**Kick-off: walking humanoid robot for carrying a shopping basket**

A rental firm wants a humanoid robot to hire out to shops and trade fairs. It walks the aisles with a basket, takes goods from shelves and draws a crowd. A remote operator drives it with their own movements, so its arms, waist and legs must follow a person's. We plan 100 a year, as a premium product.

**Work**
- Each arm handles 5 kg. Both together lift 15 kg from the floor.
- It carries the shops' own basket ahead of it in one hand, 5 kg all in, for a whole run. The basket's rim is 370 x 270 mm, it is 180 mm deep, and its 9 mm grip bar stands 150 mm above the rim.
- With its toes at the foot of a shelf, it reaches goods 1.2 m up and 300 mm behind the front edge.
- A charge lasts two hours. The supply is 48 V nominal, as the firm's chargers give 54.6 V at 4 A.

**Size**
- At most 1.5 m tall, and 500 mm wide with its arms down, to stand in the firm's crates.
- At most 40 kg, so that two people can lift it.

**Hire life**
- It will be knocked over on hard indoor floors. A fall may cost a cover, but must not crush the cells.
- Depot staff exchange a worn joint whole, and hang the robot on a hoist with every cover on.
- Customers, children among them, must find no cable to pull on the limbs.
- A stop control on the robot takes power from every drive, even if one switching element has failed. The operator's link stays alive.

Use is indoors and dry. Processes, suppliers and layout are open. Report any target you can't meet.

**Design reasoning**

**What the basket and the floor ask of the joints**

I start with masses, because they set every torque. My estimate is 35 kg for the robot, of which each leg is about 7 kg and each arm with its hand 3.8 kg.

Standing on one leg with 5 kg in each hand, the hip holds the trunk 124 mm to one side and the free leg 248 mm away: (30.8 x 0.124 + 7.1 x 0.248) x 9.81 = 55 N·m. If it stands on one leg with the thigh level, the knee sees at most 42.7 kg x 9.81 x 0.343 m = 144 N·m. The 15 kg lift on two legs is milder, at 76 N·m a knee.

The arm measures 533 mm from shoulder to palm. Held out level with 5 kg, it asks 26 N·m at the shoulder, and about 36 with its own weight. The elbow sees about 20 N·m and the wrist about 10.

Copying a person takes seven axes an arm, six a leg and three in the waist: 29. Designing 29 drives for 100 robots a year makes no sense, and neither does one size for all, as a knee drive doesn't fit a wrist. I settle on four sizes of one module:

| Module | Rim x length, mm | Rated / peak, N·m | Where |
|---|---|---|---|
| Large | 95 x 58 | 55 / 160 | hip pitch and roll, knee |
| Medium | 81 x 54 | 30 / 90 | hip yaw, waist yaw, shoulder pitch |
| Small | 60 x 50 | 20.5 / 40 | ankles, waist tilt, rest of the arm |
| Mini | 46 x 41 | 8.2 / 13 | wrist pitch and yaw |

A medium module at the knee could not hold that one-legged squat. The shoulder pitch driver is held to 40 N·m, which is what the arm's next joints bear.

The mini wrist is a compromise, and too weak at its pitch axis: about 10 N·m against 8.2 rated. Small modules there would add some 180 g each in bought parts alone, and 0.7 N·m at an elbow that is already at its rating.

**A module that survives being dropped**

The choice is between a strain-wave gear of about 100:1 and planetary stages of 20 to 33:1. In a fall the ground drives the joint backwards, and the rotor's inertia counts with the square of the ratio. At 100:1 that is 16 times what it is at 25:1, so I take the planetary set and a wide, flat frameless motor. Low ratio also lets motor current stand for torque.

One crossed roller bearing carries each output, 50 x 66 x 8 mm in the large size. Motors, gear sets and bearings are bought. Housings, flanges and hubs are turned from 7075 aluminium, with all the housing's seats bored in one chucking, so that gears and rotor share an axis.

Cables could run outside the joints in loops, but then customers can pull them. I run them through the middle instead. The bore is 11 mm in the two larger sizes and 7 mm in the others. Both legs' leads together need 8.1 mm at the waist, and an arm's lead needs 3.5. Each module has an inlet and an outlet, so power and bus are chained along the limb. A lead's plug is too large for the bore and is soldered on after threading.

**Ankles and waist: two small drives instead of one big one**

On the ball of one foot, 100 mm ahead of the ankle, 45 kg asks 44 N·m. A small module on the pitch axis gives 40, and a medium one would put an 81 mm barrel at the foot. So two small modules lie across the calf and push the heel through 44 mm cranks and rods. Together they pitch the foot, and against each other they roll it. With 34 mm levers they give 2 x 34/44 x 40 = 62 N·m of pitch.

The waist uses the same idea, with 41 mm cranks. It gives 68 N·m of pitch and 72 of roll. Lifting 15 kg with the trunk leaning 45 degrees takes about 52. At the worst angle a rod carries about 1.9 kN, and its rod ends are rated at 4.2 kN. M5 screws hold the balls from one side, against 1.9 kN x 8 mm = 15 N·m; the preload for that is still to be worked out.

**Frames and skin at 100 sets a year**

Casting the frames would need a tool for each of more than thirty shapes, lefts and rights counted. I mill them from 7075-T6 block, with inner corners that a 6 or 3 mm cutter can reach. The thigh bracket shows the stress level. Under the hip's 160 N·m the root of its plate sees 83 MPa, where two ribs back it, and the bare plate above them 208. The alloy yields at 480, but endless reversals allow only about 160, so fatigue from walking has to be worked out.

Where symmetry allows, one piece serves both sides: pelvis sides, thigh brackets, torso sides, wrist and hand brackets.

The covers are PA12, sintered in powder and painted, with 2 mm walls. Moulds for this many shells would not pay at this volume, and powder needs no draft, so screw bosses grow straight from the walls. A broken cover comes off with a few screws.

**Cells, stop and hoist**

Thirteen cells in series charge to 54.6 V, which suits the firm's chargers. The pack holds 48 V x 10 Ah = 480 Wh and sits in the chest. An aluminium guard stands 2.5 mm ahead of it and leads a blow into the torso's side plates. A plain 2.5 mm plate would bend onto the pack at about 0.9 kN, and a fall brings more. The breastplate leaves no room at the lower corners, so the guard is 6 mm thick in its middle, and a rail behind each edge joins its screws. The 2.5 mm strips between middle and rails yield first, at 2 x 480 MPa x 104 mm³ / 18 mm = 5.5 kN, and the guard has then bent by about 2.1 mm. A hard fall may bring still more, so drops onto dummy cells have to show whether that is enough.

The stop button in the back has two contacts. Each holds one of two transistor banks in series, so either bank alone cuts the drives, and the computer stays on.

There are no brakes. They would add mass to 29 joints, so a stopped robot sinks or falls unless it hangs. As it could land on a child, legs and waist need spring-applied brakes after all, and a hardware timer for each bank that lets it plant both feet before the power goes. Delay, mass, holding power and room have to be worked out, as the hip pitch modules stand back to back, and so has a torque at which the brakes slip in a fall before the gears give. Two M8 eye bolts go into pads that stand in slots of the torso's covers.

**Order of assembly**

Modules are built and calibrated on the bench. The pelvis comes first, then each leg from the hip outward. Next come the waist cross and the torso with its boards, head and battery. The arms are built from upper arm to hand on the bench and hung on the shoulders. The battery goes in from the front; to take it out, belly cover, breastplate and guard come off.

**Against the brief**

- **5 kg an arm:** to be checked on a weighed arm. At full reach the larger wrist module, at least 0.18 kg heavier and 348 mm out, adds 0.6 N·m, which makes about 37 of 40 in the shoulder. That is over its rating, so it is for short spells and winding thermistors watch it; the wrist's 10 are then within its 20.5. Both arms stretched ahead at once ask about 74 N·m of the waist, against 68, so the trunk then has to lean back.
- **5 kg basket for a whole run:** missed. Hung on the index finger and carried clear of the legs, it lies about 205 mm ahead of the wrist's pitch axis. That asks about 11 N·m with the hand's weight, against 8.2 rated. About 3.6 kg can be carried steadily. The wrist's pitch axis needs a small module, with 20.5 rated, and a slightly longer wrist link to clear it; whether the elbow then needs a medium one has to be worked out.
- **15 kg from the floor:** the knees have the torque (76 of 160 N·m). With the larger wrist modules the waist needs about 53 of 58 when it leans fully forward, too close for estimated masses: its sum has to be redone with weighed parts, and its levers lengthened if it falls short. Posture, balance and the bought hands' grip are to be tested.
- **Shelf:** the reach is there. At 1.2 m the palm gets 524 mm ahead of the shoulder, which is 376 mm past the toes, of 300 asked. Whether the arm clears the shelf's front edge is to be tested.
- **Two hours:** 480 Wh at an estimated 200 W gives 2.4 h without the brakes. Holding them open and walking with the added mass may take 40 W together at most; to be tested.
- **Chargers:** met, at 54.6 V and 4 A; the charge socket bears 7 A.
- **Following a person:** the 29 axes are there; speed and combined ranges are to be tested.
- **Height and width:** met, at 1,351 of 1,500 mm and about 408 of 500 mm over the forearms.
- **40 kg:** estimated at 35 without the brakes and the larger wrist modules, which may add 5 at most; to be weighed. With all 5 the squat on one leg asks 47.7 x 9.81 x 0.343 = 160 N·m, the knee's whole peak, and is then ruled out.
- **Falls:** missed until drops onto dummy cells show that the guard's 5.5 kN are enough, and otherwise to be tested. On its back it lands on the stop button, which stands 16 mm proud and ends 8 mm from the pack, so the button must move or get a guard of its own. The small bearings at shoulder roll and yaw may mark when it falls on a hand. If they do, both joints need medium modules, as no larger bearing fits the small one, and the arms move outward.
- **Joint exchange:** met, as each module comes off whole by the screws of its seat and output. But at most joints a lead runs through the bore, so a plug has to be soldered and potted again; the firm must be asked whether its depots can do that.
- **Hoist with covers on:** met. On upright slings 40 kg put 196 N on each M8 eye bolt, which bears 140 kg, and with prying at most 196 x 26 / 3 x 37 / 52 = 1,210 N on each front M3 screw of the pads' plate, as the bolts stand nearer to these. Such a screw bears 2.9 kN in class 8.8.
- **No cable on the limbs:** met. The hand's lead crosses a 10 mm gap under the wrist's housing, where a small finger could reach it. Two ribs milled on the hand bracket, 5.5 mm high, shut the lead in and leave 10 - 5.5 = 4.5 mm, which is too narrow for a child's finger. They stand only 3.2 mm to each side of the lead's middle, so they clear the wrist link's cap by 1.8 mm when the hand swings fully outward.
- **Stop:** provided for by the two banks in series; to be tested with one bank shorted, and with one timer stuck. A stop that can't drop the robot on a child is missed until it has the brakes.
- **Premium cost:** not costed.

Two weak spots remain. At the end of its travel the ankle gives a third less, about 41 N·m, which is under the 44 of a loaded stand on one foot's ball, so the controller must avoid that stance. The joints also have no end stops, and some ranges clash when combined: at full forward pitch the chest can roll only about 20 degrees before the belly meets the pelvis cover. The controller has to keep the links apart. With the power cut it can't, so end stops must be added before release.

I haven't put the brakes with their timers, the end stops, the wrist's larger module and the stop button's new place or guard into the model that follows. They hold up its release, and so do the drops that the guard has to pass.

design.py (build123d, millimetres) builds the pieces and their assembly, and ends with product, the parts list, where each made piece names the folder of its shop programs. Its other words: bodies: what moves as one, the first standing still; joins: how the copies of a body hold; joints: a tree, each at 0 in the pose drawn; loops: pins that close a linkage; couples: gears, screws, belts and cables; cables: drawn only; order: each copy with the way it comes from, and how far; show: about six seconds of the product at work; yearly: how many are made in a year; spec: the ratings, loads, sizes and flows of such a product; drives: what moves each axis; tools: tool points with their payload; balances: it walks, flies, swims or balances; tolerances: datums, sizes and fits that matter, by piece. Part 1 of 5:

FILE: design.py
"""Sizes hold for the robot upright with its arms hanging: x to its left, y to its back, z up.
A limb's pieces are drawn for the left side, about the joint that the limb's link turns on."""
import math
from collections import defaultdict
from functools import cache
from types import SimpleNamespace

from build123d import *


# ---------------------------------------------------------------- skeleton
ANKLE_Z, KNEE_Z, HIP_ROLL_Z, HIP_Z = 52, 355, 668, 698
WAIST_Z, SHOULDER_Z = 849, 1105
LEG_X, SHOULDER_X = 124, 160
THIGH_Y = -18  # the hip yaw axis runs ahead of the knee
UPPER_ARM, FOREARM, WRIST_LINK, HAND_DROP = 188, 160, 62, 43
ELBOW_Y = -8  # the elbow stands ahead of the arm's axis, so that the arm can fold
ELBOW_Z = SHOULDER_Z - UPPER_ARM
WRIST_Z = ELBOW_Z - FOREARM
WRIST_YAW_Z = WRIST_Z - WRIST_LINK
CROSS_DROP = 17  # from the pitch axis to the roll axis of ankle and waist

# ---------------------------------------------------------------- screws and fits
PITCH = {2: 0.4, 2.5: 0.45, 3: 0.5, 4: 0.7, 5: 0.8, 8: 1.25}
CLEARANCE_HOLE = {2: 2.2, 2.5: 2.7, 3: 3.4, 4: 4.5, 5: 5.5}
COUNTERBORE = {2: 4.2, 2.5: 4.8, 3: 6, 4: 7.5, 5: 9}
HEAD = {2: (3.8, 1.5), 2.5: (4.5, 2), 3: (5.5, 2.5), 4: (7, 3), 5: (8.5, 4)}  # ISO 4762: head diameter, key
SLIP, PRESS, SHIELD_GRIP, BEARING_BOND, BOND = 0.04, 0.03, 0.08, 0.03, 0.05  # on the diameter
DOWEL_FIT, REAM_STOCK, REAM_RUN_ON = 0.02, 0.2, 1  # ISO 8734 dowels: the reamer is this much under size where one is pressed in, and over size where it locates or is bonded
LEAD_IN, DOWEL_SLOT = 0.3, 0.4  # a slot lets its dowel stray so far each way
RUN_GAP, END_PLAY = 0.5, 0.2  # between two links that turn on each other; of a cross in its fork

# ---------------------------------------------------------------- joint modules
# z = 0 is the housing's front face; the output points to +z. Screws are (thread, circle).
BOARD_T, BOARD_GAP, CAP_SPIGOT, CAP_T, CAP_PILOT_H = 1.6, 2.5, 3, 2, 1.2
NOSE_H, SPIGOT_H, REAR_RIM, REAR_THREAD = 2, 2, 10, 7
CLAMP_GAP = 0.2  # the screws close on both rings of the output bearing, before the parts beside them meet
AIR_GAP, MAGNET_T, SUN_COLLAR, SEAL_CORD = 0.5, 2.5, 3, 1
ENCODER_LIFT, ENCODER_HEAD_T, ENCODER_GAP, ENCODER_T = 1.5, 0.8, 0.4, 1.2  # the head over the driver board, and the two rings over the head
DOG_W, BUSH_FLANGE_T, BUSH_NECK, TUBE_LIP, TUBE_SEAT, TUBE_BUSH_H = 3, 0.8, 3, 0.8, 3, 3  # the tube stands between a lip in the flange and one in the encoder's hub
SIX, SIX_BETWEEN, EIGHT = range(0, 360, 60), range(30, 360, 60), [22.5 + 45 * k for k in range(8)]
OUT_DOWELS, FRONT_DOWEL, REAR_DOWEL, REAR_DOWEL_IN = (30, 150), 0, 15, 7.5  # angles, and the rear dowel's depth in the housing: a link fits its output one way only
RETAINERS, KEY_ANGLE, KEY_PIN = (90, 270), 180, (2, 3)  # the two screws that hold the output flange to the carrier; the pin that keys the stator
# Power and CAN connectors with 2 + 2 contacts, by the amperes of the branch's fuse: 15 A has the contacts of the XT30(2+2), 30 A those of the XT60.
# A module has two side by side, with their lengths across its radius (turn 0) or along it (turn 90).
SOCKETS = {30: SimpleNamespace(length=20, width=8, wall=0.8, high=9, nose=7, hood=7, pin=3.5, pitch=7.2, hole=2.6, pad=4.6, turn=90),
           15: SimpleNamespace(length=14, width=5.4, wall=0.55, high=8, nose=6, hood=5.5, pin=2, pitch=5, hole=1.7, pad=3, turn=0)}
# A lead is two fine-stranded power cores and a twisted CAN pair: (diameter, place across the lead). AWG 14 is 3 mm over its insulation, AWG 18 is 1.6.
LEG_LEAD, ARM_LEAD = ((3, -1.5, 0), (3, 1.5, 0), (1.6, 0, 1.75)), ((1.6, -0.8, -0.45), (1.6, 0.8, -0.45), (1.6, 0, 0.95))
TRUNK = tuple((d, u, s * (v + 1.5)) for s in (1, -1) for d, u, v in LEG_LEAD)  # both legs' leads


def girth(lead):
    """The diameter of the circle round a lead's cores."""
    return round(max(d + 2 * math.hypot(u, v) for d, u, v in lead), 1)


def hollow(name, cable, tube):
    """The clear bore along a module's axis, and the diameters round it. Rings are (bore, outside)."""
    journal = cable + 1.2
    return SimpleNamespace(name=name, cable=cable, tube=tube, bush=cable + 1, journal=journal, hole=cable + 2, sleeve=cable + 2.6, header=cable / 2 + 7.5,
                           output_ring=(journal + BOND, cable + 7), rotor_ring=(cable + 10, cable + 16), head=cable + 18)


WIDE, NARROW = hollow("Wide", 11, 12), hollow("Narrow", 7, 7.5)


def module(name, front_angles=SIX_BETWEEN, relief=None, **sizes):
    """A size of joint module, with the levels that follow from its stack of parts. Dowels are (diameter, length)."""
    m = SimpleNamespace(name=name, front_angles=front_angles, relief=relief, **sizes)
    m.gear_d = m.stator - 1
    m.z_gear = -m.lip - m.bearing[2]
    m.z_carrier = -m.lip - m.pilot
    m.z_shield = m.z_gear - m.gear_len
    m.ring_thread = m.gear_len - (relief[1] if relief else 0)
    m.z_stack = m.z_shield - m.shield - m.winding - 0.5
    m.z_stack_end = m.z_stack - m.stack
    m.z_board = m.z_stack_end - m.winding - BOARD_GAP
    m.z_rings = m.z_board + ENCODER_LIFT + ENCODER_HEAD_T + ENCODER_GAP
    m.z_hub_end = m.z_rings + ENCODER_T
    m.z_disc = m.z_hub_end + m.winding + 0.2
    m.z_ledge = m.z_board - BOARD_T
    m.z_rear = m.z_ledge - CAP_SPIGOT
    m.z_floor = m.z_rear - 0.5
    m.length = CAP_T - m.z_rear
    m.z_back = -m.length - CAP_PILOT_H * bool(m.cap_pilot)
    m.z_socket = m.z_ledge - SOCKETS[m.amps].high
    m.z_out = m.plate + RUN_GAP
    m.z_retainer = m.z_carrier + 2.4 * m.retainer
    m.z_front_bearing = m.z_shield - SUN_COLLAR
    m.z_back_bearing = m.z_disc + 0.8 + m.rotor_bearing[2]
    m.race = (m.bearing[0] + m.bearing[1]) / 2
    m.rotor_bore = m.gap - 2 * (AIR_GAP + MAGNET_T) + (2 if m.stator < 40 else 0)
    m.board_circle = m.stator - 6
    return m


# Rated torque is the motor's times the ratio and 0.92 to 0.94. Peak torque is the gear set's, and each driver limits its motor's current to that.
LARGE = module("Large", body=88.4, rim=95, stator=85, stack=16, gap=66, winding=3, bearing=(50, 66, 8), lip=2, pilot=3, nose=63, gear_len=14, ring=68, sun=17, shield=2.5,
               bore=WIDE, rotor_bearing=(17, 26, 5), front=(4, 75), out=(5, 39), retainer=3, rear=(2.5, 90), spigot=24, cap_pilot=0, plate=7, out_plate=9, out_floor=4,
               lengths=dict(front=20, out=22, cap=6), dowels=dict(front=(4, 18), out=(5, 20), rear=(2.5, 12)), dowel_circle=39, amps=30, socket_r=24, terminal=2,
               ratio=25, motor=(2.4, 7), rated=55, peak=160, grams=(330, 66, 205, 230, 9, 85))
MEDIUM = module("Medium", body=74, rim=81, stator=70, stack=16, gap=54, winding=2.5, bearing=(40, 56, 8), lip=1.5, pilot=2.5, nose=53, gear_len=12, ring=56, sun=16, shield=2,
                bore=WIDE, rotor_bearing=(17, 26, 5), front=(3, 63), out=(4, 31), retainer=3, rear=(3, 75.4), spigot=18, cap_pilot=65, plate=6, out_plate=8, out_floor=4,
                lengths=dict(front=20, out=20, cap=8), dowels=dict(front=(3, 16), out=(4, 18), rear=(3, 12)), dowel_circle=31, amps=30, socket_r=19, terminal=2,
                ratio=20, motor=(1.6, 4.8), rated=30, peak=90, grams=(220, 52, 118, 135, 7, 68))
# Module 0.4, suns of 27 teeth: stepped planets of 36 and 18 in a ring of 81 give 7, and plain ones of 36 in a ring of 99 give 4.67.
SMALL = module("Small", EIGHT, body=54, rim=60, stator=50, stack=16, gap=35, winding=2.5, bearing=(30, 41, 5), lip=1.5, pilot=2, nose=39, gear_len=11, ring=39.6, sun=10.8, shield=2,
               bore=NARROW, rotor_bearing=(12, 18, 4), front=(2.5, 45.2), out=(4, 22), retainer=2, rear=(2.5, 55), spigot=12, cap_pilot=44, plate=5, out_plate=7, out_floor=3,
               lengths=dict(front=16, out=16, cap=6), dowels=dict(front=(2.5, 12), out=(3, 16), rear=(2.5, 12)), dowel_circle=25, amps=15, socket_r=12, terminal=1.2,
               ratio=32.7, motor=(0.68, 2), rated=20.5, peak=40, grams=(140, 32, 54, 57, 3, 21))
# Module 0.3, suns of 33 teeth: stepped planets of 40 and 17 in a ring of 90 give 7.42, and plain ones of 33 in a ring of 99 give 4.
MINI = module("Mini", body=41, rim=46, stator=38, stack=12, gap=27, winding=2, bearing=(20, 31, 5), lip=1.2, pilot=2, nose=29, gear_len=8, ring=29.7, sun=9.9, shield=1.5, relief=(35, 2),
              bore=NARROW, rotor_bearing=(12, 18, 4), front=(2, 34.3), out=(2.5, 15), retainer=2, rear=(2, 42), spigot=10, cap_pilot=0, plate=4, out_plate=4.5, out_floor=4.5,
              lengths=dict(front=12, out=16, cap=6), dowels=dict(front=(2, 12), out=(2.5, 12), rear=(2, 12)), dowel_circle=16, amps=15, socket_r=11, terminal=1.2,
              ratio=29.7, motor=(0.3, 0.9), rated=8.2, peak=13, grams=(58, 11, 20, 22, 2.4, 15))
MODULES = (LARGE, MEDIUM, SMALL, MINI)

# ---------------------------------------------------------------- where the modules sit
HIP_FACE_X, HIP_ROLL_FACE, KNEE_FACE, ANKLE_FACE, TILT_FACE = 63, -22, 20, 20, 22
ARM_FACE, WRIST_FACE, WAIST_FACE_Z = 22.5, 17, 803
HIP_DUCT = 42  # the hip roll module's lead runs along it, this far above its inner side
RING_T = 9  # plates that carry a module by its rear cap
THIGH_RING, ARM_RING = -64, -56  # their lower faces, under the joint above
CALF_Y, CALF_DROPS = -6, (-91, -154)  # the two ankle modules, from the knee
TILT_Y, TILT_RISE = -13, 49  # the two waist modules, from the pitch axis: their cranks stay under the deck, and their rods pass behind them
CRANK_R, LEVER_Y, LEVER_DROP = 44, 34, 4  # an ankle's crank, and its rod's lower ball from the pitch axis
WAIST_CRANK_R, WAIST_LEVER_Y, WAIST_LEVER_DROP, WAIST_CRANK_LIFT = 41, 36, 6, 1  # the same at the waist, and how far its upper ball stands over level
BALL_D, BALL_HALF, BALL_NECK, BALL_FOOT, EYE_D, EYE_W, ROD_END_H, ROD_THREAD, ROD_D, NUT_T = 12.5, 8, 6.6, 10, 18, 4.5, 27, 9, 8, 2.5
ANKLE_BALL_X = ANKLE_FACE + SMALL.z_out - BALL_HALF
CRANK_LIFT, WAIST_CRANK_BOSS, WAIST_SPLAY = 5, 7, 4.5  # the waist's rods stand splayed, so that their balls tilt alike in both ways of roll
WAIST_BALL_X = TILT_FACE - SMALL.z_out + WAIST_CRANK_BOSS + BALL_HALF + WAIST_SPLAY
PIN_D, BUSH, FORK_GAP, FORK_OUT, LUG_GAP, LUG_T, BOSS_R = 7.98, (10, 15, 7.5, 1), 13, 22, 20, 8, 9  # pin: 8 f7, as ISO 3547 bushes ask; bush: outside, flange, length, flange thickness
PIN_HOLE = PIN_D - PRESS
SHIM = (8, 14, 0.5)  # DIN 988. The waist's fork is screwed together: a ring on each side of its cross, chosen from 0.1 to 1 thick, sets the end play
SOLE_T, FOOT_PLATE_T, TOE_Y, HEEL_Y, FOOT_HALF = 10, 9, -147, 68, 40
DECK_Z, DECK_T, SIDE_X, SIDE_T, FRAME_FRONT, FRAME_BACK, TOP_Z, TOP_T = 950, 8, 56, 6, -50, 34, 1146, 5
BACK_T, BAR_T, BAR_Z, NECK_TOP, HEAD_PLATE_T, CAMERA_Y = 4, 5, 1113, 1218, 6, -62

X, Y, Z = Vector(1, 0, 0), Vector(0, 1, 0), Vector(0, 0, 1)
HIP, HIP_ROLL, KNEE, ANKLE = Vector(0, 0, HIP_Z), Vector(LEG_X, 0, HIP_ROLL_Z), Vector(LEG_X, 0, KNEE_Z), Vector(LEG_X, 0, ANKLE_Z)
WAIST, SHOULDER, ELBOW = Vector(0, 0, WAIST_Z), Vector(SHOULDER_X, 0, SHOULDER_Z), Vector(SHOULDER_X, 0, ELBOW_Z)
WRIST, WRIST_YAW = Vector(SHOULDER_X, 0, WRIST_Z), Vector(SHOULDER_X, 0, WRIST_YAW_Z)
CHEST = Vector(0, 0, SHOULDER_Z)

# Each module of the left side: size, middle of its front face, way of its output, side of its socket.
SEATS = {
    "waist yaw": (MEDIUM, Z * WAIST_FACE_Z, Z, -Y),
    "waist crank": (SMALL, WAIST + (TILT_FACE, TILT_Y, TILT_RISE), -X, Y),
    "hip pitch": (LARGE, HIP + X * HIP_FACE_X, X, Y),
    "hip roll": (LARGE, HIP_ROLL + Y * HIP_ROLL_FACE, -Y, -X.rotate(Axis.Y, HIP_DUCT)),
    "hip yaw": (MEDIUM, HIP_ROLL + (0, THIGH_Y, THIGH_RING - MEDIUM.length), -Z, -X),
    "knee": (LARGE, KNEE + X * KNEE_FACE, X, Z),
    "upper ankle crank": (SMALL, KNEE + (ANKLE_FACE, CALF_Y, CALF_DROPS[0]), X, Y),
    "lower ankle crank": (SMALL, KNEE + (-ANKLE_FACE, CALF_Y, CALF_DROPS[1]), -X, Y),
    "shoulder pitch": (MEDIUM, CHEST + X * (SIDE_X + SIDE_T + MEDIUM.length), X, Z),
    "shoulder roll": (SMALL, SHOULDER - Y * ARM_FACE, -Y, -X),
    "shoulder yaw": (SMALL, SHOULDER + Z * (ARM_RING - SMALL.length), -Z, -X),
    "elbow": (SMALL, ELBOW + (ARM_FACE, ELBOW_Y, 0), X, Z),
    "wrist roll": (SMALL, ELBOW + Z * (ARM_RING - SMALL.length), -Z, -Y),
    "wrist pitch": (MINI, WRIST + X * WRIST_FACE, X, Z),
    "wrist yaw": (MINI, WRIST_YAW - Y * WRIST_FACE, -Y, Z),
}
OUTPUT_CLOCKS = {"waist yaw": Y, "hip pitch": Z, "hip roll": Z}  # the side of an output's first screw, where that isn't the socket's
THIN_OUTPUTS = {"shoulder pitch": (7, 3)}  # the roll module lies close beside this plate
FLYING_LEADS = ("waist yaw", "hip pitch")


# ---------------------------------------------------------------- drawing helpers
def polar(radius, degrees):
    return radius * math.cos(math.radians(degrees)), radius * math.sin(math.radians(degrees))


def seat(joint, origin, level=0, output=False):
    """The plane of a module's front face, or of another level of it or of its output, in the frame of a piece drawn about origin."""
    _, at, way, clock = SEATS[joint]
    return Plane(at - origin + way * level, x_dir=OUTPUT_CLOCKS.get(joint, clock) if output else clock, z_dir=way)


def belt(*wheels):
    """The outline of a belt run anticlockwise round (a, b, radius); a negative radius is a hollow, none a sharp corner."""
    wheels = [(*w, 0)[:3] for w in wheels]
    if len(wheels) == 1:
        return Face(Wire.make_circle(wheels[0][2], Plane((*wheels[0][:2], 0))))
    runs = []
    for (a, b, r), (c, d, s) in zip(wheels, wheels[1:] + wheels[:1]):
        out = math.degrees(math.atan2(d - b, c - a) - math.acos((r - s) / math.hypot(c - a, d - b)))
        runs.append((Vector(a, b) + polar(r, out), Vector(c, d) + polar(s, out), out))
    edges = []
    for (a, b, r), (_, start, before), (end, far, after) in zip(wheels, runs[-1:] + runs, runs):
        if r and (start - end).length > 1e-6:
            sweep = (after - before) % 360 if r > 0 else -((before - after) % 360)
            edges.append(Edge.make_three_point_arc(start, Vector(a, b) + polar(r, before + sweep / 2), end))
        edges.append(Edge.make_line(end, far))
    return Face(Wire(edges))


def oblong(a0, a1, b0, b1, r=0):
    return belt((a0 + r, b0 + r, r), (a1 - r, b0 + r, r), (a1 - r, b1 - r, r), (a0 + r, b1 - r, r))


def both_sides(*wheels):
    """An outline that is symmetric about a = 0, from its right half, bottom to top."""
    return belt(*wheels, *((-w[0], *w[1:]) for w in reversed(wheels) if w[0]))


def prism(axis, start, end, outline):
    """An outline in (y, z), (x, z) or (x, y), drawn out along x, y or z."""
    plane, way = {"x": (Plane.YZ, X), "y": (Plane.XZ, Y), "z": (Plane.XY, Z)}[axis]
    return Solid.extrude(outline.moved(Pos(way * start) * plane.location), way * (end - start))


def pad(axis, start, end, *outlines):
    add([prism(axis, start, end, o) for o in outlines])


def pocket(axis, start, end, *outlines):
    add([prism(axis, start, end, o) for o in outlines], mode=Mode.SUBTRACT)


def rod(at, way, d, length):
    return Solid.make_cylinder(d / 2, length, Plane(at, z_dir=way))


def drill(spots, way, d, depth):
    """Holes from each spot along way."""
    add([rod(at, way, d, depth) for at in spots], mode=Mode.SUBTRACT)


def tap(spots, way, thread, depth):
    """Blind threads; the tap drill runs on for two pitches."""
    drill(spots, way, thread, depth)
    drill(spots, way, thread - PITCH[thread], depth + 2 * PITCH[thread])


def dowel_seats(spots, way, d, depth, fit=-DOWEL_FIT):
    """Blind holes that dowels go home in; the drill runs on past the reamer."""
    drill(spots, way, d + fit, depth)
    drill(spots, way, d - REAM_STOCK, depth + REAM_RUN_ON)


def counterbore(spots, way, thread, floor, thickness):
    """Screw holes through a plate, from its seating face along way, with the heads sunk to floor."""
    drill(spots, way, CLEARANCE_HOLE[thread], thickness)
    if thickness > floor:
        drill([Vector(at) + way * floor for at in spots], way, COUNTERBORE[thread], thickness - floor)


def circle_of(plane, diameter, angles=SIX):
    return [plane.from_local_coords(polar(diameter / 2, a)) for a in angles]


def turned(*points):
    """A piece turned about z from (diameter, z) points."""
    revolve(Face(Wire.make_polygon([(d / 2, 0, z) for d, z in points])), Axis.Z)


def ring(bore, outside, z0, z1):
    turned((bore, z0), (outside, z0), (outside, z1), (bore, z1))


def mirrored(left):
    """The right-hand piece of a pair."""
    with BuildPart() as right:
        add(mirror(left, Plane.YZ, mode=Mode.PRIVATE), clean=False)
    return right.part


# ---------------------------------------------------------------- sculpted bodies
LOFT_PLANES = {"z": lambda s, a, b: (a, b, s), "y": lambda s, a, b: (a, s, b), "x": lambda s, a, b: (s, a, b)}


def section(axis, s, a0, a1, b0, b1, low, high, mid):
    """The outline at s: a0 to a1 wide at b = mid, b0 to b1 deep. Fullness 2 is an ellipse, 5 nearly square."""
    a, edges = (a0 + a1) / 2, []
    for side, end, fullness, turn in ((a1, b1, high, 1), (a0, b1, high, -1), (a0, b0, low, 1), (a1, b0, low, -1)):
        k = (8 * 2 ** (-1 / fullness) - 4) / 3
        poles = [(side, mid), (side, mid + (end - mid) * k), (a + (side - a) * k, end), (a, end)][::turn]
        edges.append(Edge.make_bezier(*(LOFT_PLANES[axis](s, *p) for p in poles)))
    return Wire(edges)


def evened(rows, count):
    """Rows at even steps, on curves that pass through the given ones and never overshoot them."""
    steps = [math.hypot(b[0] - a[0], max(abs(v - u) for u, v in zip(a[1:5], b[1:5]))) for a, b in zip(rows, rows[1:])]
    rates = [[(v - u) / h for u, v in zip(a, b)] for a, b, h in zip(rows, rows[1:], steps)]
    slopes = [rates[0], *([2 * p * q / (p + q) if p * q > 0 else 0 for p, q in zip(a, b)] for a, b in zip(rates, rates[1:])), rates[-1]]
    out = []
    for i in range(count):
        s, k = i * sum(steps) / (count - 1), 0
        while k < len(steps) - 1 and s > steps[k]:
            s, k = s - steps[k], k + 1
        t, h = s / steps[k], steps[k]
        out.append([(1 + 2 * t) * (1 - t) ** 2 * a + t * (1 - t) ** 2 * h * p + t * t * (3 - 2 * t) * b + t * t * (t - 1) * h * q
                    for a, b, p, q in zip(rows[k], rows[k + 1], slopes[k], slopes[k + 1])])
    return out


@cache
def body(rows, wall=0, axis="z", open_ends=(False, False), count=16):
    """A smooth solid through rows (s, a0, a1, b0, b1, fullness low, fullness high[, mid]).
    With wall: the room inside it, which runs past an open end; a negative wall gives a little more than the body."""
    rows = evened([(*r[:7], r[7] if len(r) > 7 else (r[3] + r[4]) / 2) for r in rows], count)
    if wall:
        inner = []
        for k, r in enumerate(rows):
            p, q = rows[max(k - 1, 0)], rows[min(k + 1, count - 1)]
            slopes = [(q[i] - p[i]) / (q[0] - p[0]) * (-1 if i % 2 else 1) for i in range(1, 5)]
            lean = (max(slopes) + min(slopes)) / 2
            shift = wall * lean / math.hypot(1, lean)
            sides = [r[i] + (wall * math.hypot(1, g) - shift * g) * (1 if i % 2 else -1) for i, g in zip(range(1, 5), slopes)]
            inner.append([r[0] + shift, *sides, *r[5:7], min(max(r[7], sides[2] + 1), sides[3] - 1)])
        first, last = rows[0][0] + wall, rows[-1][0] - wall
        inner = [r for r in inner if r[2] - r[1] > 3 and r[4] - r[3] > 3]
        inner[0][0] = rows[0][0] - 0.5 if open_ends[0] else max(inner[0][0], first)
        inner[-1][0] = rows[-1][0] + 0.5 if open_ends[1] else min(inner[-1][0], last)
        rows = [inner[0], *(r for r in inner[1:-1] if inner[0][0] + 0.4 < r[0] < inner[-1][0] - 0.4), inner[-1]]
    return Solid.make_loft([section(axis, *r) for r in rows])


def drum(at, way, radius, length, edge, wall=0, ducts=(), toward=Z):
    """A barrel from its open end along way, with a rounded rim at its closed end; with wall, the room inside it.
    Ducts (along toward, across, radius) swell it where a cable passes the module's rim."""
    outline = belt(*((a, b, r - wall) for a, b, r in ((0, 0, radius), *ducts)))
    mouth = Plane(Vector(at) - way * bool(wall), x_dir=toward, z_dir=way)
    barrel = Solid.extrude(outline.moved(mouth.location), way * (length - wall + bool(wall)))
    return barrel.fillet(edge - wall, barrel.edges().group_by(Axis((0, 0, 0), way))[-1])


# ================================================================ joint modules
BOARD_SCREWS, CAP_SCREWS, SPARE_HOLES, LEAD_ANGLES = (90, 270), (0, 120, 240), (60, 180, 300), (128, 180, 232)
SOCKET_ROOM, SOCKET_GAP, SEAL_GROOVE, CAP_LEDGE = 0.15, 0.1, (0.9, 2.2), 5
SIGNAL_PIN, SIGNAL_HOLE, SIGNAL_PAD, PLUG_GRIP, GLAND_H = 0.7, 0.8, 1.3, 0.01, 9
THERMISTOR_ANGLE, THERMISTOR_HOLE, THERMISTOR_PITCH, SOLDER_PLAY, SOLDER_TAIL = 154, 0.6, 1.6, 0.2, 0.8
HEADER_ANGLE, HEADER_PITCH = 48, 1.27  # the encoder head's six pins


def level(z):
    return Plane.XY.offset(z)


def housing_profile(m):
    bore, lip_bore, shoulder, c = m.stator + BOND, m.race + 1.6, m.z_gear + CLAMP_GAP, LEAD_IN
    return [(lip_bore, NOSE_H), (m.nose - 2 * c, NOSE_H), (m.nose, NOSE_H - c), (m.nose, 0), (m.body - 2 * c, 0), (m.body, -c),
            (m.body, m.z_rear + REAR_RIM + (m.rim - m.body) / 2), (m.rim, m.z_rear + REAR_RIM), (m.rim, m.z_rear), (bore + 2 * c, m.z_rear), (bore, m.z_rear + 0.6),
            (bore, m.z_stack), (m.gear_d, m.z_stack), (m.gear_d, shoulder), (m.bearing[1] + 2 * c, shoulder), (m.bearing[1], shoulder + c), (m.bearing[1], -m.lip), (lip_bore, -m.lip)]


def key_seat(m):
    """The floor of the stator's groove, where its pin stands."""
    out = Vector(*polar(1, KEY_ANGLE))
    return Plane(out * (m.body / 2 - KEY_PIN[1]) + Z * (m.z_stack - m.stack / 3), z_dir=out)


def make_housing(m):
    with BuildPart() as housing:
        turned(*housing_profile(m))
        drill(circle_of(level(0), m.front[1], m.front_angles), -Z, CLEARANCE_HOLE[m.front[0]], -m.z_gear)
        tap(circle_of(level(m.z_rear), m.rear[1]), Z, m.rear[0], REAR_THREAD)
        drill(circle_of(level(0), m.front[1], [FRONT_DOWEL]), -Z, m.dowels["front"][0] + DOWEL_FIT, -m.z_gear)
        dowel_seats(circle_of(level(m.z_rear), m.rear[1], [REAR_DOWEL]), Z, m.dowels["rear"][0], REAR_DOWEL_IN, DOWEL_FIT)
        drill([key_seat(m).origin], key_seat(m).z_dir, KEY_PIN[0] + DOWEL_FIT, KEY_PIN[1] + 1)
    return housing.part


def flange_profile(m):
    top, end, d, c, b = m.z_out + SPIGOT_H, m.z_carrier + CLAMP_GAP, m.race - 1.4, LEAD_IN, m.bore
    stop = tube_ends(m)[1]
    return [(b.bush + BOND, top), (m.spigot - 2 * c, top), (m.spigot, top - c), (m.spigot, m.z_out), (d - 2 * c, m.z_out), (d, m.z_out - c), (d, -m.lip), (m.bearing[0], -m.lip),
            (m.bearing[0], end + c), (m.bearing[0] - 2 * c, end), (b.tube + 2 * c, end), (b.tube + BOND, end + c), (b.tube + BOND, stop), (b.cable, stop), (b.cable, stop + TUBE_LIP), (b.bush + BOND, stop + TUBE_LIP)]


def make_flange(m):
    """Two sunk screws of its own draw it and the carrier onto the bearing's inner ring, so that the module is whole without its link."""
    thickness = m.z_out - m.z_carrier
    with BuildPart() as flange:
        turned(*flange_profile(m))
        drill(circle_of(level(m.z_out), m.out[1]), -Z, CLEARANCE_HOLE[m.out[0]], thickness)
        drill(circle_of(level(m.z_out), m.dowel_circle, OUT_DOWELS), -Z, m.dowels["out"][0] + DOWEL_FIT, thickness)
        counterbore(circle_of(level(m.z_carrier), m.dowel_circle, RETAINERS), Z, m.retainer, m.z_retainer - m.z_carrier, thickness)
    return flange.part


def shield_profile(m):
    _, outside, width = m.rotor_bearing
    seat_d, d, hub, end, c = outside + BEARING_BOND, m.gear_d + SHIELD_GRIP, outside + 2.6, m.z_back_bearing - width, LEAD_IN
    return [(seat_d + 2 * c, m.z_shield), (d - 2 * c, m.z_shield), (d, m.z_shield - c), (d, m.z_shield - m.shield), (hub, m.z_shield - m.shield), (hub, end), (seat_d + 2 * c, end),
            (seat_d, end + c), (seat_d, m.z_back_bearing), (seat_d - 1.6, m.z_back_bearing), (seat_d - 1.6, m.z_front_bearing - width), (seat_d, m.z_front_bearing - width), (seat_d, m.z_shield - c)]


def make_shield(m):
    """The wall between gears and motor. Both rotor bearings slide into its hub and onto the rotor's, and are held by retaining compound."""
    with BuildPart() as shield:
        turned(*shield_profile(m))
    return shield.part


def hub_profile(m):
    bore, _, width = m.rotor_bearing
    shaft = bore - BEARING_BOND
    nose, top, shoulder, disc, c = bore - 1 - BOND, m.z_shield - 0.7, m.z_back_bearing - width, m.z_disc, LEAD_IN
    relief, seat_d, ring_d, b = m.z_hub_end + 0.3, m.rotor_bore - BOND, m.bore.rotor_ring[0] - BOND, m.bore
    sleeve_end = m.z_hub_end + TUBE_LIP + TUBE_SEAT + 0.5
    return [(b.hole, top), (nose - 2 * c, top), (nose, top - c), (nose, m.z_front_bearing - 0.2), (shaft, m.z_front_bearing - 0.7), (shaft, shoulder), (bore + 2, shoulder), (bore + 2, disc),
            (seat_d - 2 * c, disc), (seat_d, disc - c), (seat_d, m.z_hub_end + 0.8), (m.gap - 2, m.z_hub_end + 0.8), (m.gap - 2, m.z_hub_end), (ring_d, m.z_hub_end), (ring_d, m.z_rings),
            (b.output_ring[1] + 1, m.z_rings), (b.output_ring[1] + 1, relief), (b.sleeve + 0.6, relief), (b.sleeve + 0.6, sleeve_end), (b.hole, sleeve_end)]


def dog_seats(m, play=BOND):
    d = m.rotor_bearing[0]
    return (oblong(-d, d, -(DOG_W + play) / 2, (DOG_W + play) / 2) & (belt((0, 0, d / 2)) - belt((0, 0, m.bore.hole / 2 - play)))).faces()


def make_hub(m):
    """The slot across its nose drives the sun gear's two dogs."""
    with BuildPart() as hub:
        turned(*hub_profile(m))
        pocket("z", m.z_front_bearing, m.z_shield, *dog_seats(m))
    return hub.part


def seal_root(m):
    return m.stator - 1.6 * SEAL_CORD


def cap_profile(m):
    d, floor, groove, c = m.stator, m.z_floor, seal_root(m), LEAD_IN
    near, far = (m.z_ledge - depth for depth in SEAL_GROOVE)
    back = [(m.cap_pilot, -m.length), (m.cap_pilot, m.z_back + c), (m.cap_pilot - 2 * c, m.z_back)] if m.cap_pilot else []
    return [(m.bore.hole, floor), (d - 2 * CAP_LEDGE, floor), (d - 2 * CAP_LEDGE, m.z_ledge), (d - 2 * c, m.z_ledge), (d, m.z_ledge - c), (d, near), (groove, near), (groove, far),
            (d, far), (d, m.z_rear), (m.rim, m.z_rear), (m.rim, c - m.length), (m.rim - 2 * c, -m.length), *back, (m.bore.hole, m.z_back)]


def way_place(m, way):
    """Way -1 is a module's inlet, and 1 its outlet, which at turn 0 is the nearer to the bore."""
    s = SOCKETS[m.amps]
    return Pos(X=m.socket_r) * Rot(Z=s.turn) * Pos(X=-way * (s.width + SOCKET_GAP) / 2)


def way_outline(amps, inset=0):
    s = SOCKETS[amps]
    return oblong(inset - s.width / 2, s.width / 2 - inset, inset - s.length / 2, s.length / 2 - inset, 2.4 - inset)


def pair_outline(amps, room=0):
    """Round two sockets."""
    s = SOCKETS[amps]
    x, y = s.width + SOCKET_GAP / 2 + room, s.length / 2 + room
    return oblong(-x, x, -y, y, 2.4 + room)


def socket_window(m):
    return pair_outline(m.amps, SOCKET_ROOM).moved(Pos(X=m.socket_r) * Rot(Z=SOCKETS[m.amps].turn))


def terminal_pad(m):
    return 1.8 * m.terminal


def solder_windows(m):
    """Through these the stator's leads are soldered to the board, in view and with the cap closed. The silicone that then fills them isn't drawn."""
    radius = terminal_pad(m) / 2 + 0.6
    return [belt(*((*polar(lead_circle(m) / 2 - inward, angle), radius) for inward in (0, 4))) for angle in (*LEAD_ANGLES, THERMISTOR_ANGLE)]


def make_cap(m):
    with BuildPart() as cap:
        turned(*cap_profile(m))
        drill(circle_of(level(m.z_rear), m.rear[1]), -Z, CLEARANCE_HOLE[m.rear[0]], CAP_T)
        drill(circle_of(level(m.z_ledge), m.board_circle, BOARD_SCREWS), -Z, 2, m.z_ledge - m.z_back)  # M2
        drill(circle_of(level(m.z_rear), m.rear[1], [REAR_DOWEL]), -Z, m.dowels["rear"][0] + DOWEL_FIT, CAP_T)
        pocket("z", m.z_ledge, m.z_back, socket_window(m), *solder_windows(m))
    return cap.part


def tube_bush_profile(b):
    """It stands on the cap's floor, at z = 0."""
    seat_d, bore, end, c = b.hole + SHIELD_GRIP, b.journal + BOND, 0.5 - CAP_T, LEAD_IN
    return [(bore + 2 * c, TUBE_BUSH_H), (b.hole + 1.6, TUBE_BUSH_H), (b.hole + 1.6, 0), (seat_d, 0), (seat_d, end + c), (seat_d - 2 * c, end), (b.cable + 2 * c, end), (b.cable, end + 2 * c),
            (b.cable, 0), (bore, 0), (bore, TUBE_BUSH_H - c)]


def make_tube_bush(b):
    """The rear bearing of the tube, pressed into the cap. Its mouth is what the lead bends over."""
    with BuildPart() as bush:
        turned(*tube_bush_profile(b))
    return bush.part


def encoder_hub_profile(b):
    """The output's encoder ring lies against its shoulder, at z = 0."""
    top, end = TUBE_LIP + TUBE_SEAT, LARGE.z_floor + 0.4 - LARGE.z_hub_end
    return [(b.tube + 0.4, top), (b.sleeve, top), (b.sleeve, 0), (b.journal, 0), (b.journal, end + 0.4), (b.journal - 0.4, end), (b.cable, end), (b.cable, TUBE_LIP), (b.tube + BOND, TUBE_LIP), (b.tube + BOND, top - LEAD_IN)]


def make_encoder_hub(b):
    """It goes home on the tube's end, which sets the encoder's gap, and runs in the cap's bush."""
    with BuildPart() as hub:
        turned(*encoder_hub_profile(b))
    return hub.part


def make_cable_bush(b, bore):
    """Bonded where a lead goes into a hole. As a grip in an output flange it holds the lead, which then twists only along the tube."""
    with BuildPart() as bush:
        turned((bore, -BUSH_NECK), (b.bush, -BUSH_NECK), (b.bush, 0), (b.bush + 1.5, 0), (b.bush + 1.5, BUSH_FLANGE_T), (bore + 1.4, BUSH_FLANGE_T), (bore, 0))
    return bush.part


def tube_ends(m):
    return m.z_hub_end + TUBE_LIP, m.z_out + SPIGOT_H - BUSH_NECK - 0.2 - TUBE_LIP


def make_tube(m):
    """Turns with the output: it shields the lead from the rotor, and carries the output's encoder ring."""
    with BuildPart() as tube:
        ring(m.bore.cable, m.bore.tube, *tube_ends(m))
    return tube.part


def contacts(amps):
    """Supply, ground and the CAN pair of one socket: place, pin, hole in the board, pad. Their pattern keys the plug."""
    s = SOCKETS[amps]
    first, last = (s.width - s.length) / 2, s.length / 2 - s.wall - 1.7
    return [*((0, first + k * s.pitch, s.pin, s.hole, s.pad) for k in (0, 1)), *((k * s.width / 6, last, SIGNAL_PIN, SIGNAL_HOLE, SIGNAL_PAD) for k in (1, -1))]


def socket_pins(m):
    """The contacts of inlet and outlet on the driver board: place, pad, hole."""
    return [(*tuple((way_place(m, way) * Pos(x, y)).position)[:2], pad_d, hole) for way in (-1, 1) for x, y, _, hole, pad_d in contacts(m.amps)]


def make_driver(m):
    """The bare board; its upper side faces the motor."""
    with BuildPart() as board:
        ring(m.bore.hole, m.stator - 1, 0, BOARD_T)
        drill(circle_of(level(0), m.board_circle, BOARD_SCREWS), Z, CLEARANCE_HOLE[2], BOARD_T)
        for x, y, *_, hole in socket_pins(m) + terminals(m):
            drill([(x, y, 0)], Z, hole, BOARD_T)
    return board.part


def lead_circle(m):
    return m.gap + 4


def terminals(m):
    """The stator's three phase leads and the two of its thermistor: place, and hole in the driver board."""
    r = lead_circle(m) / 2
    spread = math.degrees(THERMISTOR_PITCH / 2 / r)
    return [*((*polar(r, angle), m.terminal) for angle in LEAD_ANGLES), *((*polar(r, THERMISTOR_ANGLE + s * spread), THERMISTOR_HOLE) for s in (-1, 1))]


def make_stator(m):
    """A pin in its groove clocks it while its bond sets. Its tinned, pliable leads come 40 long: they are led through the board
    while the cap still stands off, and are drawn as they are cut after soldering."""
    inner, outer, end, key = m.gap + 1, m.stator - 3.2, m.z_stack_end, key_seat(m).origin
    with BuildPart() as stator:
        turned((m.gap, m.z_stack), (inner, m.z_stack), (inner, m.z_stack + m.winding), (outer, m.z_stack + m.winding), (outer, m.z_stack), (m.stator - 0.4, m.z_stack), (m.stator, m.z_stack - 0.2),
               (m.stator, end), (outer, end), (outer, end - m.winding), (inner, end - m.winding), (inner, end), (m.gap, end))
        pocket("z", end, m.z_stack, oblong(key.X - KEY_PIN[1], key.X, -(KEY_PIN[0] + BOND) / 2, (KEY_PIN[0] + BOND) / 2))
        add([rod((x, y, m.z_ledge - SOLDER_TAIL), Z, hole - SOLDER_PLAY, SOLDER_TAIL + BOARD_T + BOARD_GAP + 1) for x, y, hole in terminals(m)])
    return stator.part


def make_rotor(m):
    end = m.z_hub_end + 0.8
    with BuildPart() as rotor:
        turned((m.rotor_bore, m.z_stack), (m.gap - 2 * AIR_GAP, m.z_stack), (m.gap - 2 * AIR_GAP, end), (m.rotor_bore + 0.5, end), (m.rotor_bore, end + 0.25))
    return rotor.part


def front_dowel_end(m):
    return (m.z_gear - m.dowels["front"][1]) / 2


def make_ring_gear(m):
    """The housing's dowel lies in an open slot of its rim, as a key, so that nothing spreads the rim."""
    d, key = m.gear_d - SLIP, (m.dowels["front"][0] + DOWEL_FIT) / 2
    with BuildPart() as gear:
        turned((m.race + 1.6, m.z_gear), (d - 0.6, m.z_gear), (d, m.z_gear - 0.3), (d, m.z_shield), (m.ring, m.z_shield), (m.ring, m.z_gear - 1), (m.race + 1.6, m.z_gear - 1))
        if m.relief:  # room for the large planets of the first stage
            drill([Z * m.z_shield], Z, *m.relief)
        drill(circle_of(level(m.z_gear), m.front[1], m.front_angles), -Z, m.front[0], m.ring_thread)
        pocket("z", front_dowel_end(m), m.z_gear, belt(*((*polar(r, FRONT_DOWEL), key) for r in (m.front[1] / 2, d))))
    return gear.part


def first_stage(m):
    return (m.gear_len - 3) * 0.4


def make_carrier(m):
    """The output flange's dowels slide into a hole and into a slot that points at it, so that their distance may scatter.
    The planets of both stages turn on it; they are drawn plain and as part of it."""
    top, plate, middle = m.z_carrier, m.z_gear - 1.5, m.z_shield + first_stage(m) + 0.7
    planet, orbit, bore = (m.ring - m.sun) / 2 - 0.5, (m.ring + m.sun) / 2, m.bore.tube + 0.4
    with BuildPart() as carrier:
        turned((bore, top), (m.bearing[0] - 0.6, top), (m.bearing[0], top - 0.3), (m.bearing[0], m.z_gear), (m.race - 1.4, m.z_gear), (m.race - 1.4, plate), (bore, plate))
        drill(circle_of(level(top), m.out[1]), -Z, m.out[0], top - plate)
        drill(circle_of(level(top), m.dowel_circle, RETAINERS), -Z, m.retainer, top - plate)
        hole, (x, y, _) = circle_of(level(top), m.dowel_circle, OUT_DOWELS)
        drill([hole], -Z, m.dowels["out"][0] + DOWEL_FIT, top - plate)
        pocket("z", plate, top, belt(*((x + way * DOWEL_SLOT, y, (m.dowels["out"][0] + DOWEL_FIT) / 2) for way in (-1, 1))))
        add([rod(at, Z, planet, plate - m.z_shield - 0.7) for at in circle_of(level(m.z_shield + 0.7), orbit, (30, 150, 270))])
        ring(bore, m.ring - 2, middle, middle + 1)
    return carrier.part


def make_sun(m):
    shaft, top, floor = m.rotor_bearing[0], m.z_shield + first_stage(m) + 0.3, m.z_shield - 0.5
    with BuildPart() as sun:
        turned((m.bore.tube + 0.3, top), (m.sun, top), (m.sun, m.z_shield + 0.3), (shaft + 2.4, m.z_shield + 0.3), (shaft + 2.4, m.z_front_bearing), (shaft - 1, m.z_front_bearing), (shaft - 1, floor), (m.bore.tube + 0.3, floor))
        pad("z", m.z_front_bearing + 0.2, floor, *dog_seats(m, 0))
    return sun.part


def make_outer_ring(bore, outside, width):
    """The V is the track of the balls or crossed rollers."""
    p, h, mid = (bore + outside) / 2, (outside - bore) / 8, width / 2
    with BuildPart() as outer:
        turned((p + 0.5, 0), (outside - 0.6, 0), (outside, 0.3), (outside, width - 0.3), (outside - 0.6, width), (p + 0.5, width), (p + 0.5, mid + h), (p + 0.5 + 2 * h, mid), (p + 0.5, mid - h))
    return outer.part


def make_inner_ring(bore, outside, width):
    """The row of balls or rollers is drawn as one ridge on this ring."""
    p, h, mid = (bore + outside) / 2, (outside - bore) / 8, width / 2
    with BuildPart() as inner:
        turned((bore, 0.3), (bore + 0.6, 0), (p - 0.5, 0), (p - 0.5, mid - h), (p + 0.4, mid - h), (p + 0.4 + 2 * h, mid), (p + 0.4, mid + h), (p - 0.5, mid + h), (p - 0.5, width), (bore + 0.6, width), (bore, width - 0.3))
    return inner.part


def make_encoder_ring(bore, outside):
    """An etched copper target on glass epoxy."""
    with BuildPart() as target:
        turned((bore, 0), (outside, 0), (outside, ENCODER_T), (bore + 0.5, ENCODER_T), (bore, ENCODER_T - 0.25))
    return target.part


def make_encoder_head(b):
    """Its two tracks of coils read one ring each, and no magnet disturbs them. It stands on the driver board by its collar and its header."""
    with BuildPart() as head:
        ring(b.hole, b.head, ENCODER_LIFT, ENCODER_LIFT + ENCODER_HEAD_T)
        ring(b.hole, b.hole + 1, 0, ENCODER_LIFT)
        pad("z", 0, ENCODER_LIFT, oblong(b.header - HEADER_PITCH, b.header + HEADER_PITCH, -1.5 * HEADER_PITCH, 1.5 * HEADER_PITCH).rotate(Axis.Z, HEADER_ANGLE))
    return head.part


def make_seal(m):
    with BuildPart() as seal:
        Torus((m.stator - SEAL_CORD) / 2, SEAL_CORD / 2)
    return seal.part


def shroud(amps):
    """A socket's body and pins, with its mouth on z = 0."""
    s = SOCKETS[amps]
    pad("z", 0, s.high, way_outline(amps))
    pocket("z", 0, s.nose + 0.2, way_outline(amps, s.wall))
    add([rod((x, y, 0.5), Z, pin, s.nose) for x, y, pin, *_ in contacts(amps)])


def solder_tails(amps, z, shift=0):
    add([rod((x + shift, y, z - 0.5), Z, hole - SOLDER_PLAY, 0.5 + BOARD_T + SOLDER_TAIL) for x, y, _, hole, _ in contacts(amps)])


def make_socket(amps):
    """The bead of silicone that seals it in the cap's window isn't drawn."""
    with BuildPart() as socket:
        shroud(amps)
        solder_tails(amps, SOCKETS[amps].high)
    return socket.part


def make_plug(amps):
    """It is soldered on once the lead is threaded. Its hood is then potted, and holds the cores where they leave it sideways."""
    s = SOCKETS[amps]
    with BuildPart() as plug:
        pad("z", -s.hood, 0, way_outline(amps))
        pad("z", 0, s.nose, way_outline(amps, s.wall - PLUG_GRIP))
        chamfer(plug.edges().group_by(Axis.Z)[-1], LEAD_IN)
        for x, y, pin, *_ in contacts(amps):
            drill([(x, y, 0)], Z, pin + SLIP, s.nose)
    return plug.part

def make_gland(amps):
    """In the pelvis no finger reaches a module's cap: there the two leads are soldered to the board, and leave through this flat moulding."""
    with BuildPart() as gland:
        pad("z", -GLAND_H, 0, pair_outline(amps))
        for way in (1, -1):
            solder_tails(amps, 0, way * (SOCKETS[amps].width + SOCKET_GAP) / 2)
    return gland.part


def line_socket_ears(amps):
    s = SOCKETS[amps]
    return [Vector(-s.width / 2, k * (s.length / 2 + 3.5), s.high / 2) for k in (1, -1)]


def make_line_socket(amps):
    """At the end of a module's lead; two ears hold it flat on the frame."""
    s, ears = SOCKETS[amps], line_socket_ears(amps)
    with BuildPart() as socket:
        for x, y, z in ears:
            pad("x", x, x + COVER_FLOOR, belt((y, z, 3.5), (y / 2, z, 3.5)))
        shroud(amps)
        pad("z", s.high, s.high + s.hood, way_outline(amps))
        drill(ears, X, CLEARANCE_HOLE[COVER_THREAD], COVER_FLOOR)
    return socket.part


def make_dowel(d, length):
    """ISO 8734."""
    with BuildPart() as pin:
        turned((0, 0), (d - LEAD_IN, 0), (d, 2 * LEAD_IN), (d, length - 2 * LEAD_IN), (d - LEAD_IN, length), (0, length))
    return pin.part


def make_screw(thread, length):
    """ISO 4762."""
    head, key = HEAD[thread]
    with BuildPart() as screw:
        turned((0, -length), (thread - 1.4 * PITCH[thread], -length), (thread, 0.7 * PITCH[thread] - length), (thread, 0), (head, 0), (head, thread), (0, thread))
        with BuildSketch(level(thread)):
            RegularPolygon(key / 2, 6, major_radius=False)
        extrude(amount=-0.55 * thread, mode=Mode.SUBTRACT)
    return screw.part


def front_seat(joint, origin):
    """In a plate: the bore for a module's nose, its dowel and its sunk screws."""
    m, face = SEATS[joint][0], seat(joint, origin)
    drill([face.origin], face.z_dir, m.nose + SLIP, m.plate)
    counterbore(circle_of(face, m.front[1], m.front_angles), face.z_dir, m.front[0], m.plate - m.front[0], m.plate)
    drill(circle_of(face, m.front[1], [FRONT_DOWEL]), face.z_dir, m.dowels["front"][0] + DOWEL_FIT, m.plate)


def rear_seat(joint, origin, thickness, pilot_depth=None, right_dowel=-REAR_DOWEL):
    """In a plate: the bore for the pilot on a module's cap, the screws that go through the cap, and the dowel's hole for the left and for the right side."""
    m = SEATS[joint][0]
    face = seat(joint, origin, -m.length)
    drill([face.origin], -face.z_dir, m.cap_pilot + SLIP, pilot_depth or thickness)
    drill(circle_of(face, m.rear[1]), -face.z_dir, CLEARANCE_HOLE[m.rear[0]], thickness)
    drill(circle_of(face, m.rear[1], (REAR_DOWEL, right_dowel)), -face.z_dir, m.dowels["rear"][0] + DOWEL_FIT, thickness)


def output_plate(joint):
    """The thickness of the link on a module's output, and what is left of it under the screws' heads."""
    m = SEATS[joint][0]
    return THIN_OUTPUTS.get(joint, (m.out_plate, m.out_floor))


def output_seat(joint, origin, sunk=True):
    """In a plate: the bore for the spigot of a module's output flange, its two dowels and its screws."""
    m, (thickness, floor) = SEATS[joint][0], output_plate(joint)
    face = seat(joint, origin, m.z_out, output=True)
    drill([face.origin], face.z_dir, m.spigot + SLIP, thickness)
    counterbore(circle_of(face, m.out[1]), face.z_dir, m.out[0], floor if sunk else thickness, thickness)
    drill(circle_of(face, m.dowel_circle, OUT_DOWELS), face.z_dir, m.dowels["out"][0] + DOWEL_FIT, thickness)


def output_level(joint, origin):
    """Where a module's output face lies along its own axis, in the frame of a piece."""
    m, _, way, _ = SEATS[joint]
    return seat(joint, origin, m.z_out).origin.dot(Vector(*map(abs, way)))


# ================================================================ milled frames
ORIGIN, FOOT = Vector(), ANKLE - Z * CROSS_DROP
COVER_THREAD, COVER_FLOOR, COVER_BOSS = 2.5, 2, 8
HIP_RING_R, HIP_DISC_R, POST_X, POST_Y, POST_TOP = 46, 26, (41.5, 55), 30, WAIST_FACE_Z - HIP_Z
CORE_Y, CORE_Z, CORE_BOSS_R, WING_X, WING_Y, WING_TOP = 44, (35, 102), 42, 52, 42, 100  # the pelvis: a box, and the sides' wings that are bolted to it
THIGH_PLATE = output_level("hip roll", HIP_ROLL) - LARGE.out_plate
THIGH_WEB, SHIN_HALF, SHIN_LEN, RING_FLAT = KNEE_FACE + LARGE.plate, ANKLE_FACE + SMALL.plate, KNEE_Z - ANKLE_Z, 30.3
KNEE_PLATE, KNEE_DISC_R = output_level("knee", KNEE) + LARGE.out_plate, 28
ARM_PLATE = ARM_FACE + SMALL.z_out + SMALL.out_plate
WRIST_PLATE = WRIST_FACE + MINI.z_out + MINI.out_plate
RING_MID, CHEEK_TOP, TOP_FACE, SIDE_FACE = ARM_RING + RING_T / 2, DECK_Z - WAIST_Z, TOP_Z + TOP_T, SIDE_X + SIDE_T
SHIN_SLOPE = 14  # the front of the lower shin leans by this angle
SHIN_FRONT = Plane((0, -33, -208), x_dir=X, z_dir=-Y.rotate(Axis.X, SHIN_SLOPE))
FOOT_TOP, FOOT_EDGE = SOLE_T + FOOT_PLATE_T - FOOT.Z, 34
FAN_AT, FAN_PITCH, BATTERY, COMPUTER, POWER_BOARD = (-14, 1030), 32, (102, 90, 131), (100, 28, 80), (96, 44)
HAND_CIRCLE, HAND_PILOT, NECK_CIRCLES = 25, 16, (46, 31)
TONGUE_X, TONGUE_Z = (30.4, 33.4), -88  # on the forearm's bracket, for the long cover's far end
FOUR, CRADLE_R, ARM_HOLE_Z, LINK_HOLE_Z, HAND_HOLE_Z = range(45, 360, 90), SMALL.body / 2 + 0.5, -41, -33, -30
LINK_CAP_END, LINK_CAP_R = 5 - WRIST_LINK, 13  # the wrist link's cap ends above the hand's lead, which swings up to the level of the yaw axis
WAIST_CRANK_SWING, CRANK_TIP_R = (-55, 55), 6.5  # from level: so far the cheek leaves room for the crank's boss


def spoke(degrees, radius, z):
    way = Vector(*polar(1, degrees))
    return way * radius + Z * z, way


def pair(x, y, z, way):
    return [(Vector(s * x, y, z), Vector(s * way.X, way.Y, way.Z)) for s in (1, -1)]


# Where each cover's screws go into its frame, and the way they come from.
MOUNTS = {
    "pelvis front": pair(POST_X[1], -18, 80, X), "pelvis back": pair(POST_X[1], 18, 80, X),
    "upper thigh front": pair(19.5, THIGH_PLATE, 0, -Y), "upper thigh back": pair(7, THIGH_Y + 38, THIGH_RING + RING_T / 2, Y),
    "thigh front": [(Vector(THIGH_WEB, -27, z), X) for z in (95, 160)], "thigh back": [(Vector(THIGH_WEB, -2, z), X) for z in (95, 160)],
    "knee cap": [(Vector(KNEE_PLATE, *polar(24, angle)), X) for angle in FOUR],
    "shin front": pair(SHIN_HALF, -33, sum(CALF_DROPS) / 2, X), "shin back": [(Vector(x, 16, sum(CALF_DROPS) / 2 + 1), Y) for x in (-11, -1)],
    "ankle panel": [(SHIN_FRONT.from_local_coords((u, 0)), SHIN_FRONT.z_dir) for u in (-8, 8)],
    "shoe toe": pair(FOOT_EDGE, -70, FOOT_TOP - FOOT_PLATE_T / 2, X), "shoe heel": pair(FOOT_EDGE, 0, FOOT_TOP - FOOT_PLATE_T / 2, X),
    "cap front": [spoke(-30, RING_FLAT, RING_MID), (Vector(10, -ARM_PLATE, -30), -Y)], "cap back": [spoke(30, RING_FLAT, RING_MID), spoke(90, RING_FLAT, RING_MID)],
    "sleeve": [spoke(150, RING_FLAT, RING_MID), spoke(210, RING_FLAT, RING_MID)],
    "elbow front": [(Vector(18.5, -12, z), -Y) for z in (52, 63)], "elbow back": [(Vector(18.5, 12, z), Y) for z in (52, 63)],
    "forearm outer": [(Vector(ARM_PLATE, *polar(19, angle)) + Y * ELBOW_Y, X) for angle in (30, 90, 150)] + [(Vector(TONGUE_X[1], 0, TONGUE_Z), X)],
    "forearm inner": [spoke(120, RING_FLAT, RING_MID), spoke(240, RING_FLAT, RING_MID)],
    "wrist link cap": [(Vector(WRIST_PLATE, -3, z), X) for z in (-22, LINK_CAP_END + 9)], "hand link cap": pair(7, -WRIST_PLATE, -20, -Y),
    "breastplate": pair(80, FRAME_FRONT - BAR_T, BAR_Z, -Y), "flank": [(Vector(SIDE_FACE, -43, z), X) for z in (1017, 1039)],
    "back": pair(80, FRAME_BACK + BACK_T, 1062, Y) + pair(40, FRAME_BACK + BACK_T, 1116, Y), "breastplate feet": pair(38, -45, DECK_Z, -Z),
    "belly front": pair(TILT_FACE, -42, DECK_Z - 6, -Y), "belly back": pair(TILT_FACE, 30, DECK_Z - 5, Y),
    "neck": pair(38, 0, TOP_FACE, Z), "face": pair(14, CAMERA_Y, 1263, -Y), "helmet": pair(14, 30, NECK_TOP + HEAD_PLATE_T / 2 + 1, Y),
}
PELVIS_SCREWS = [Vector(POST_X[0], y, z) for y in (-36, 36) for z in (44, 94)]
PELVIS_DOWELS, PELVIS_DOWEL, PELVIS_DOWEL_IN, PELVIS_FLOOR = [Vector(POST_X[0], y, 69) for y in (-36, 36)], (5, 20), 11, 5.5
CHEEK_SCREWS = [Vector(TILT_FACE, y, DECK_Z) for y in (-29, 17)]
CHEEK_DOWELS, CHEEK_DOWEL = [Vector(TILT_FACE, y, DECK_Z) for y in (-21, 9)], (3, 12)
DECK_SCREWS = [Vector(SIDE_X, y, DECK_Z + DECK_T / 2) for y in (-42, -8, 26)]
TOP_SCREWS = [Vector(SIDE_X + SIDE_T / 2, y, TOP_Z) for y in (-27, 25)]
BACK_SCREWS = [Vector(SIDE_X + SIDE_T / 2, FRAME_BACK, z) for z in (975, 1064)]
BAR_SCREWS = [Vector(SIDE_X + SIDE_T / 2, FRAME_FRONT, BAR_Z)]
FAN_SCREWS = [Vector(SIDE_FACE, FAN_AT[0] + s * FAN_PITCH / 2, FAN_AT[1] + s * FAN_PITCH / 2) for s in (-1, 1)]
BATTERY_AT, COMPUTER_AT, POWER_AT = Vector(0, -19, DECK_Z + DECK_T), Vector(0, FRAME_BACK + BACK_T, 1025), Vector(0, FRAME_BACK - 5, 1112)
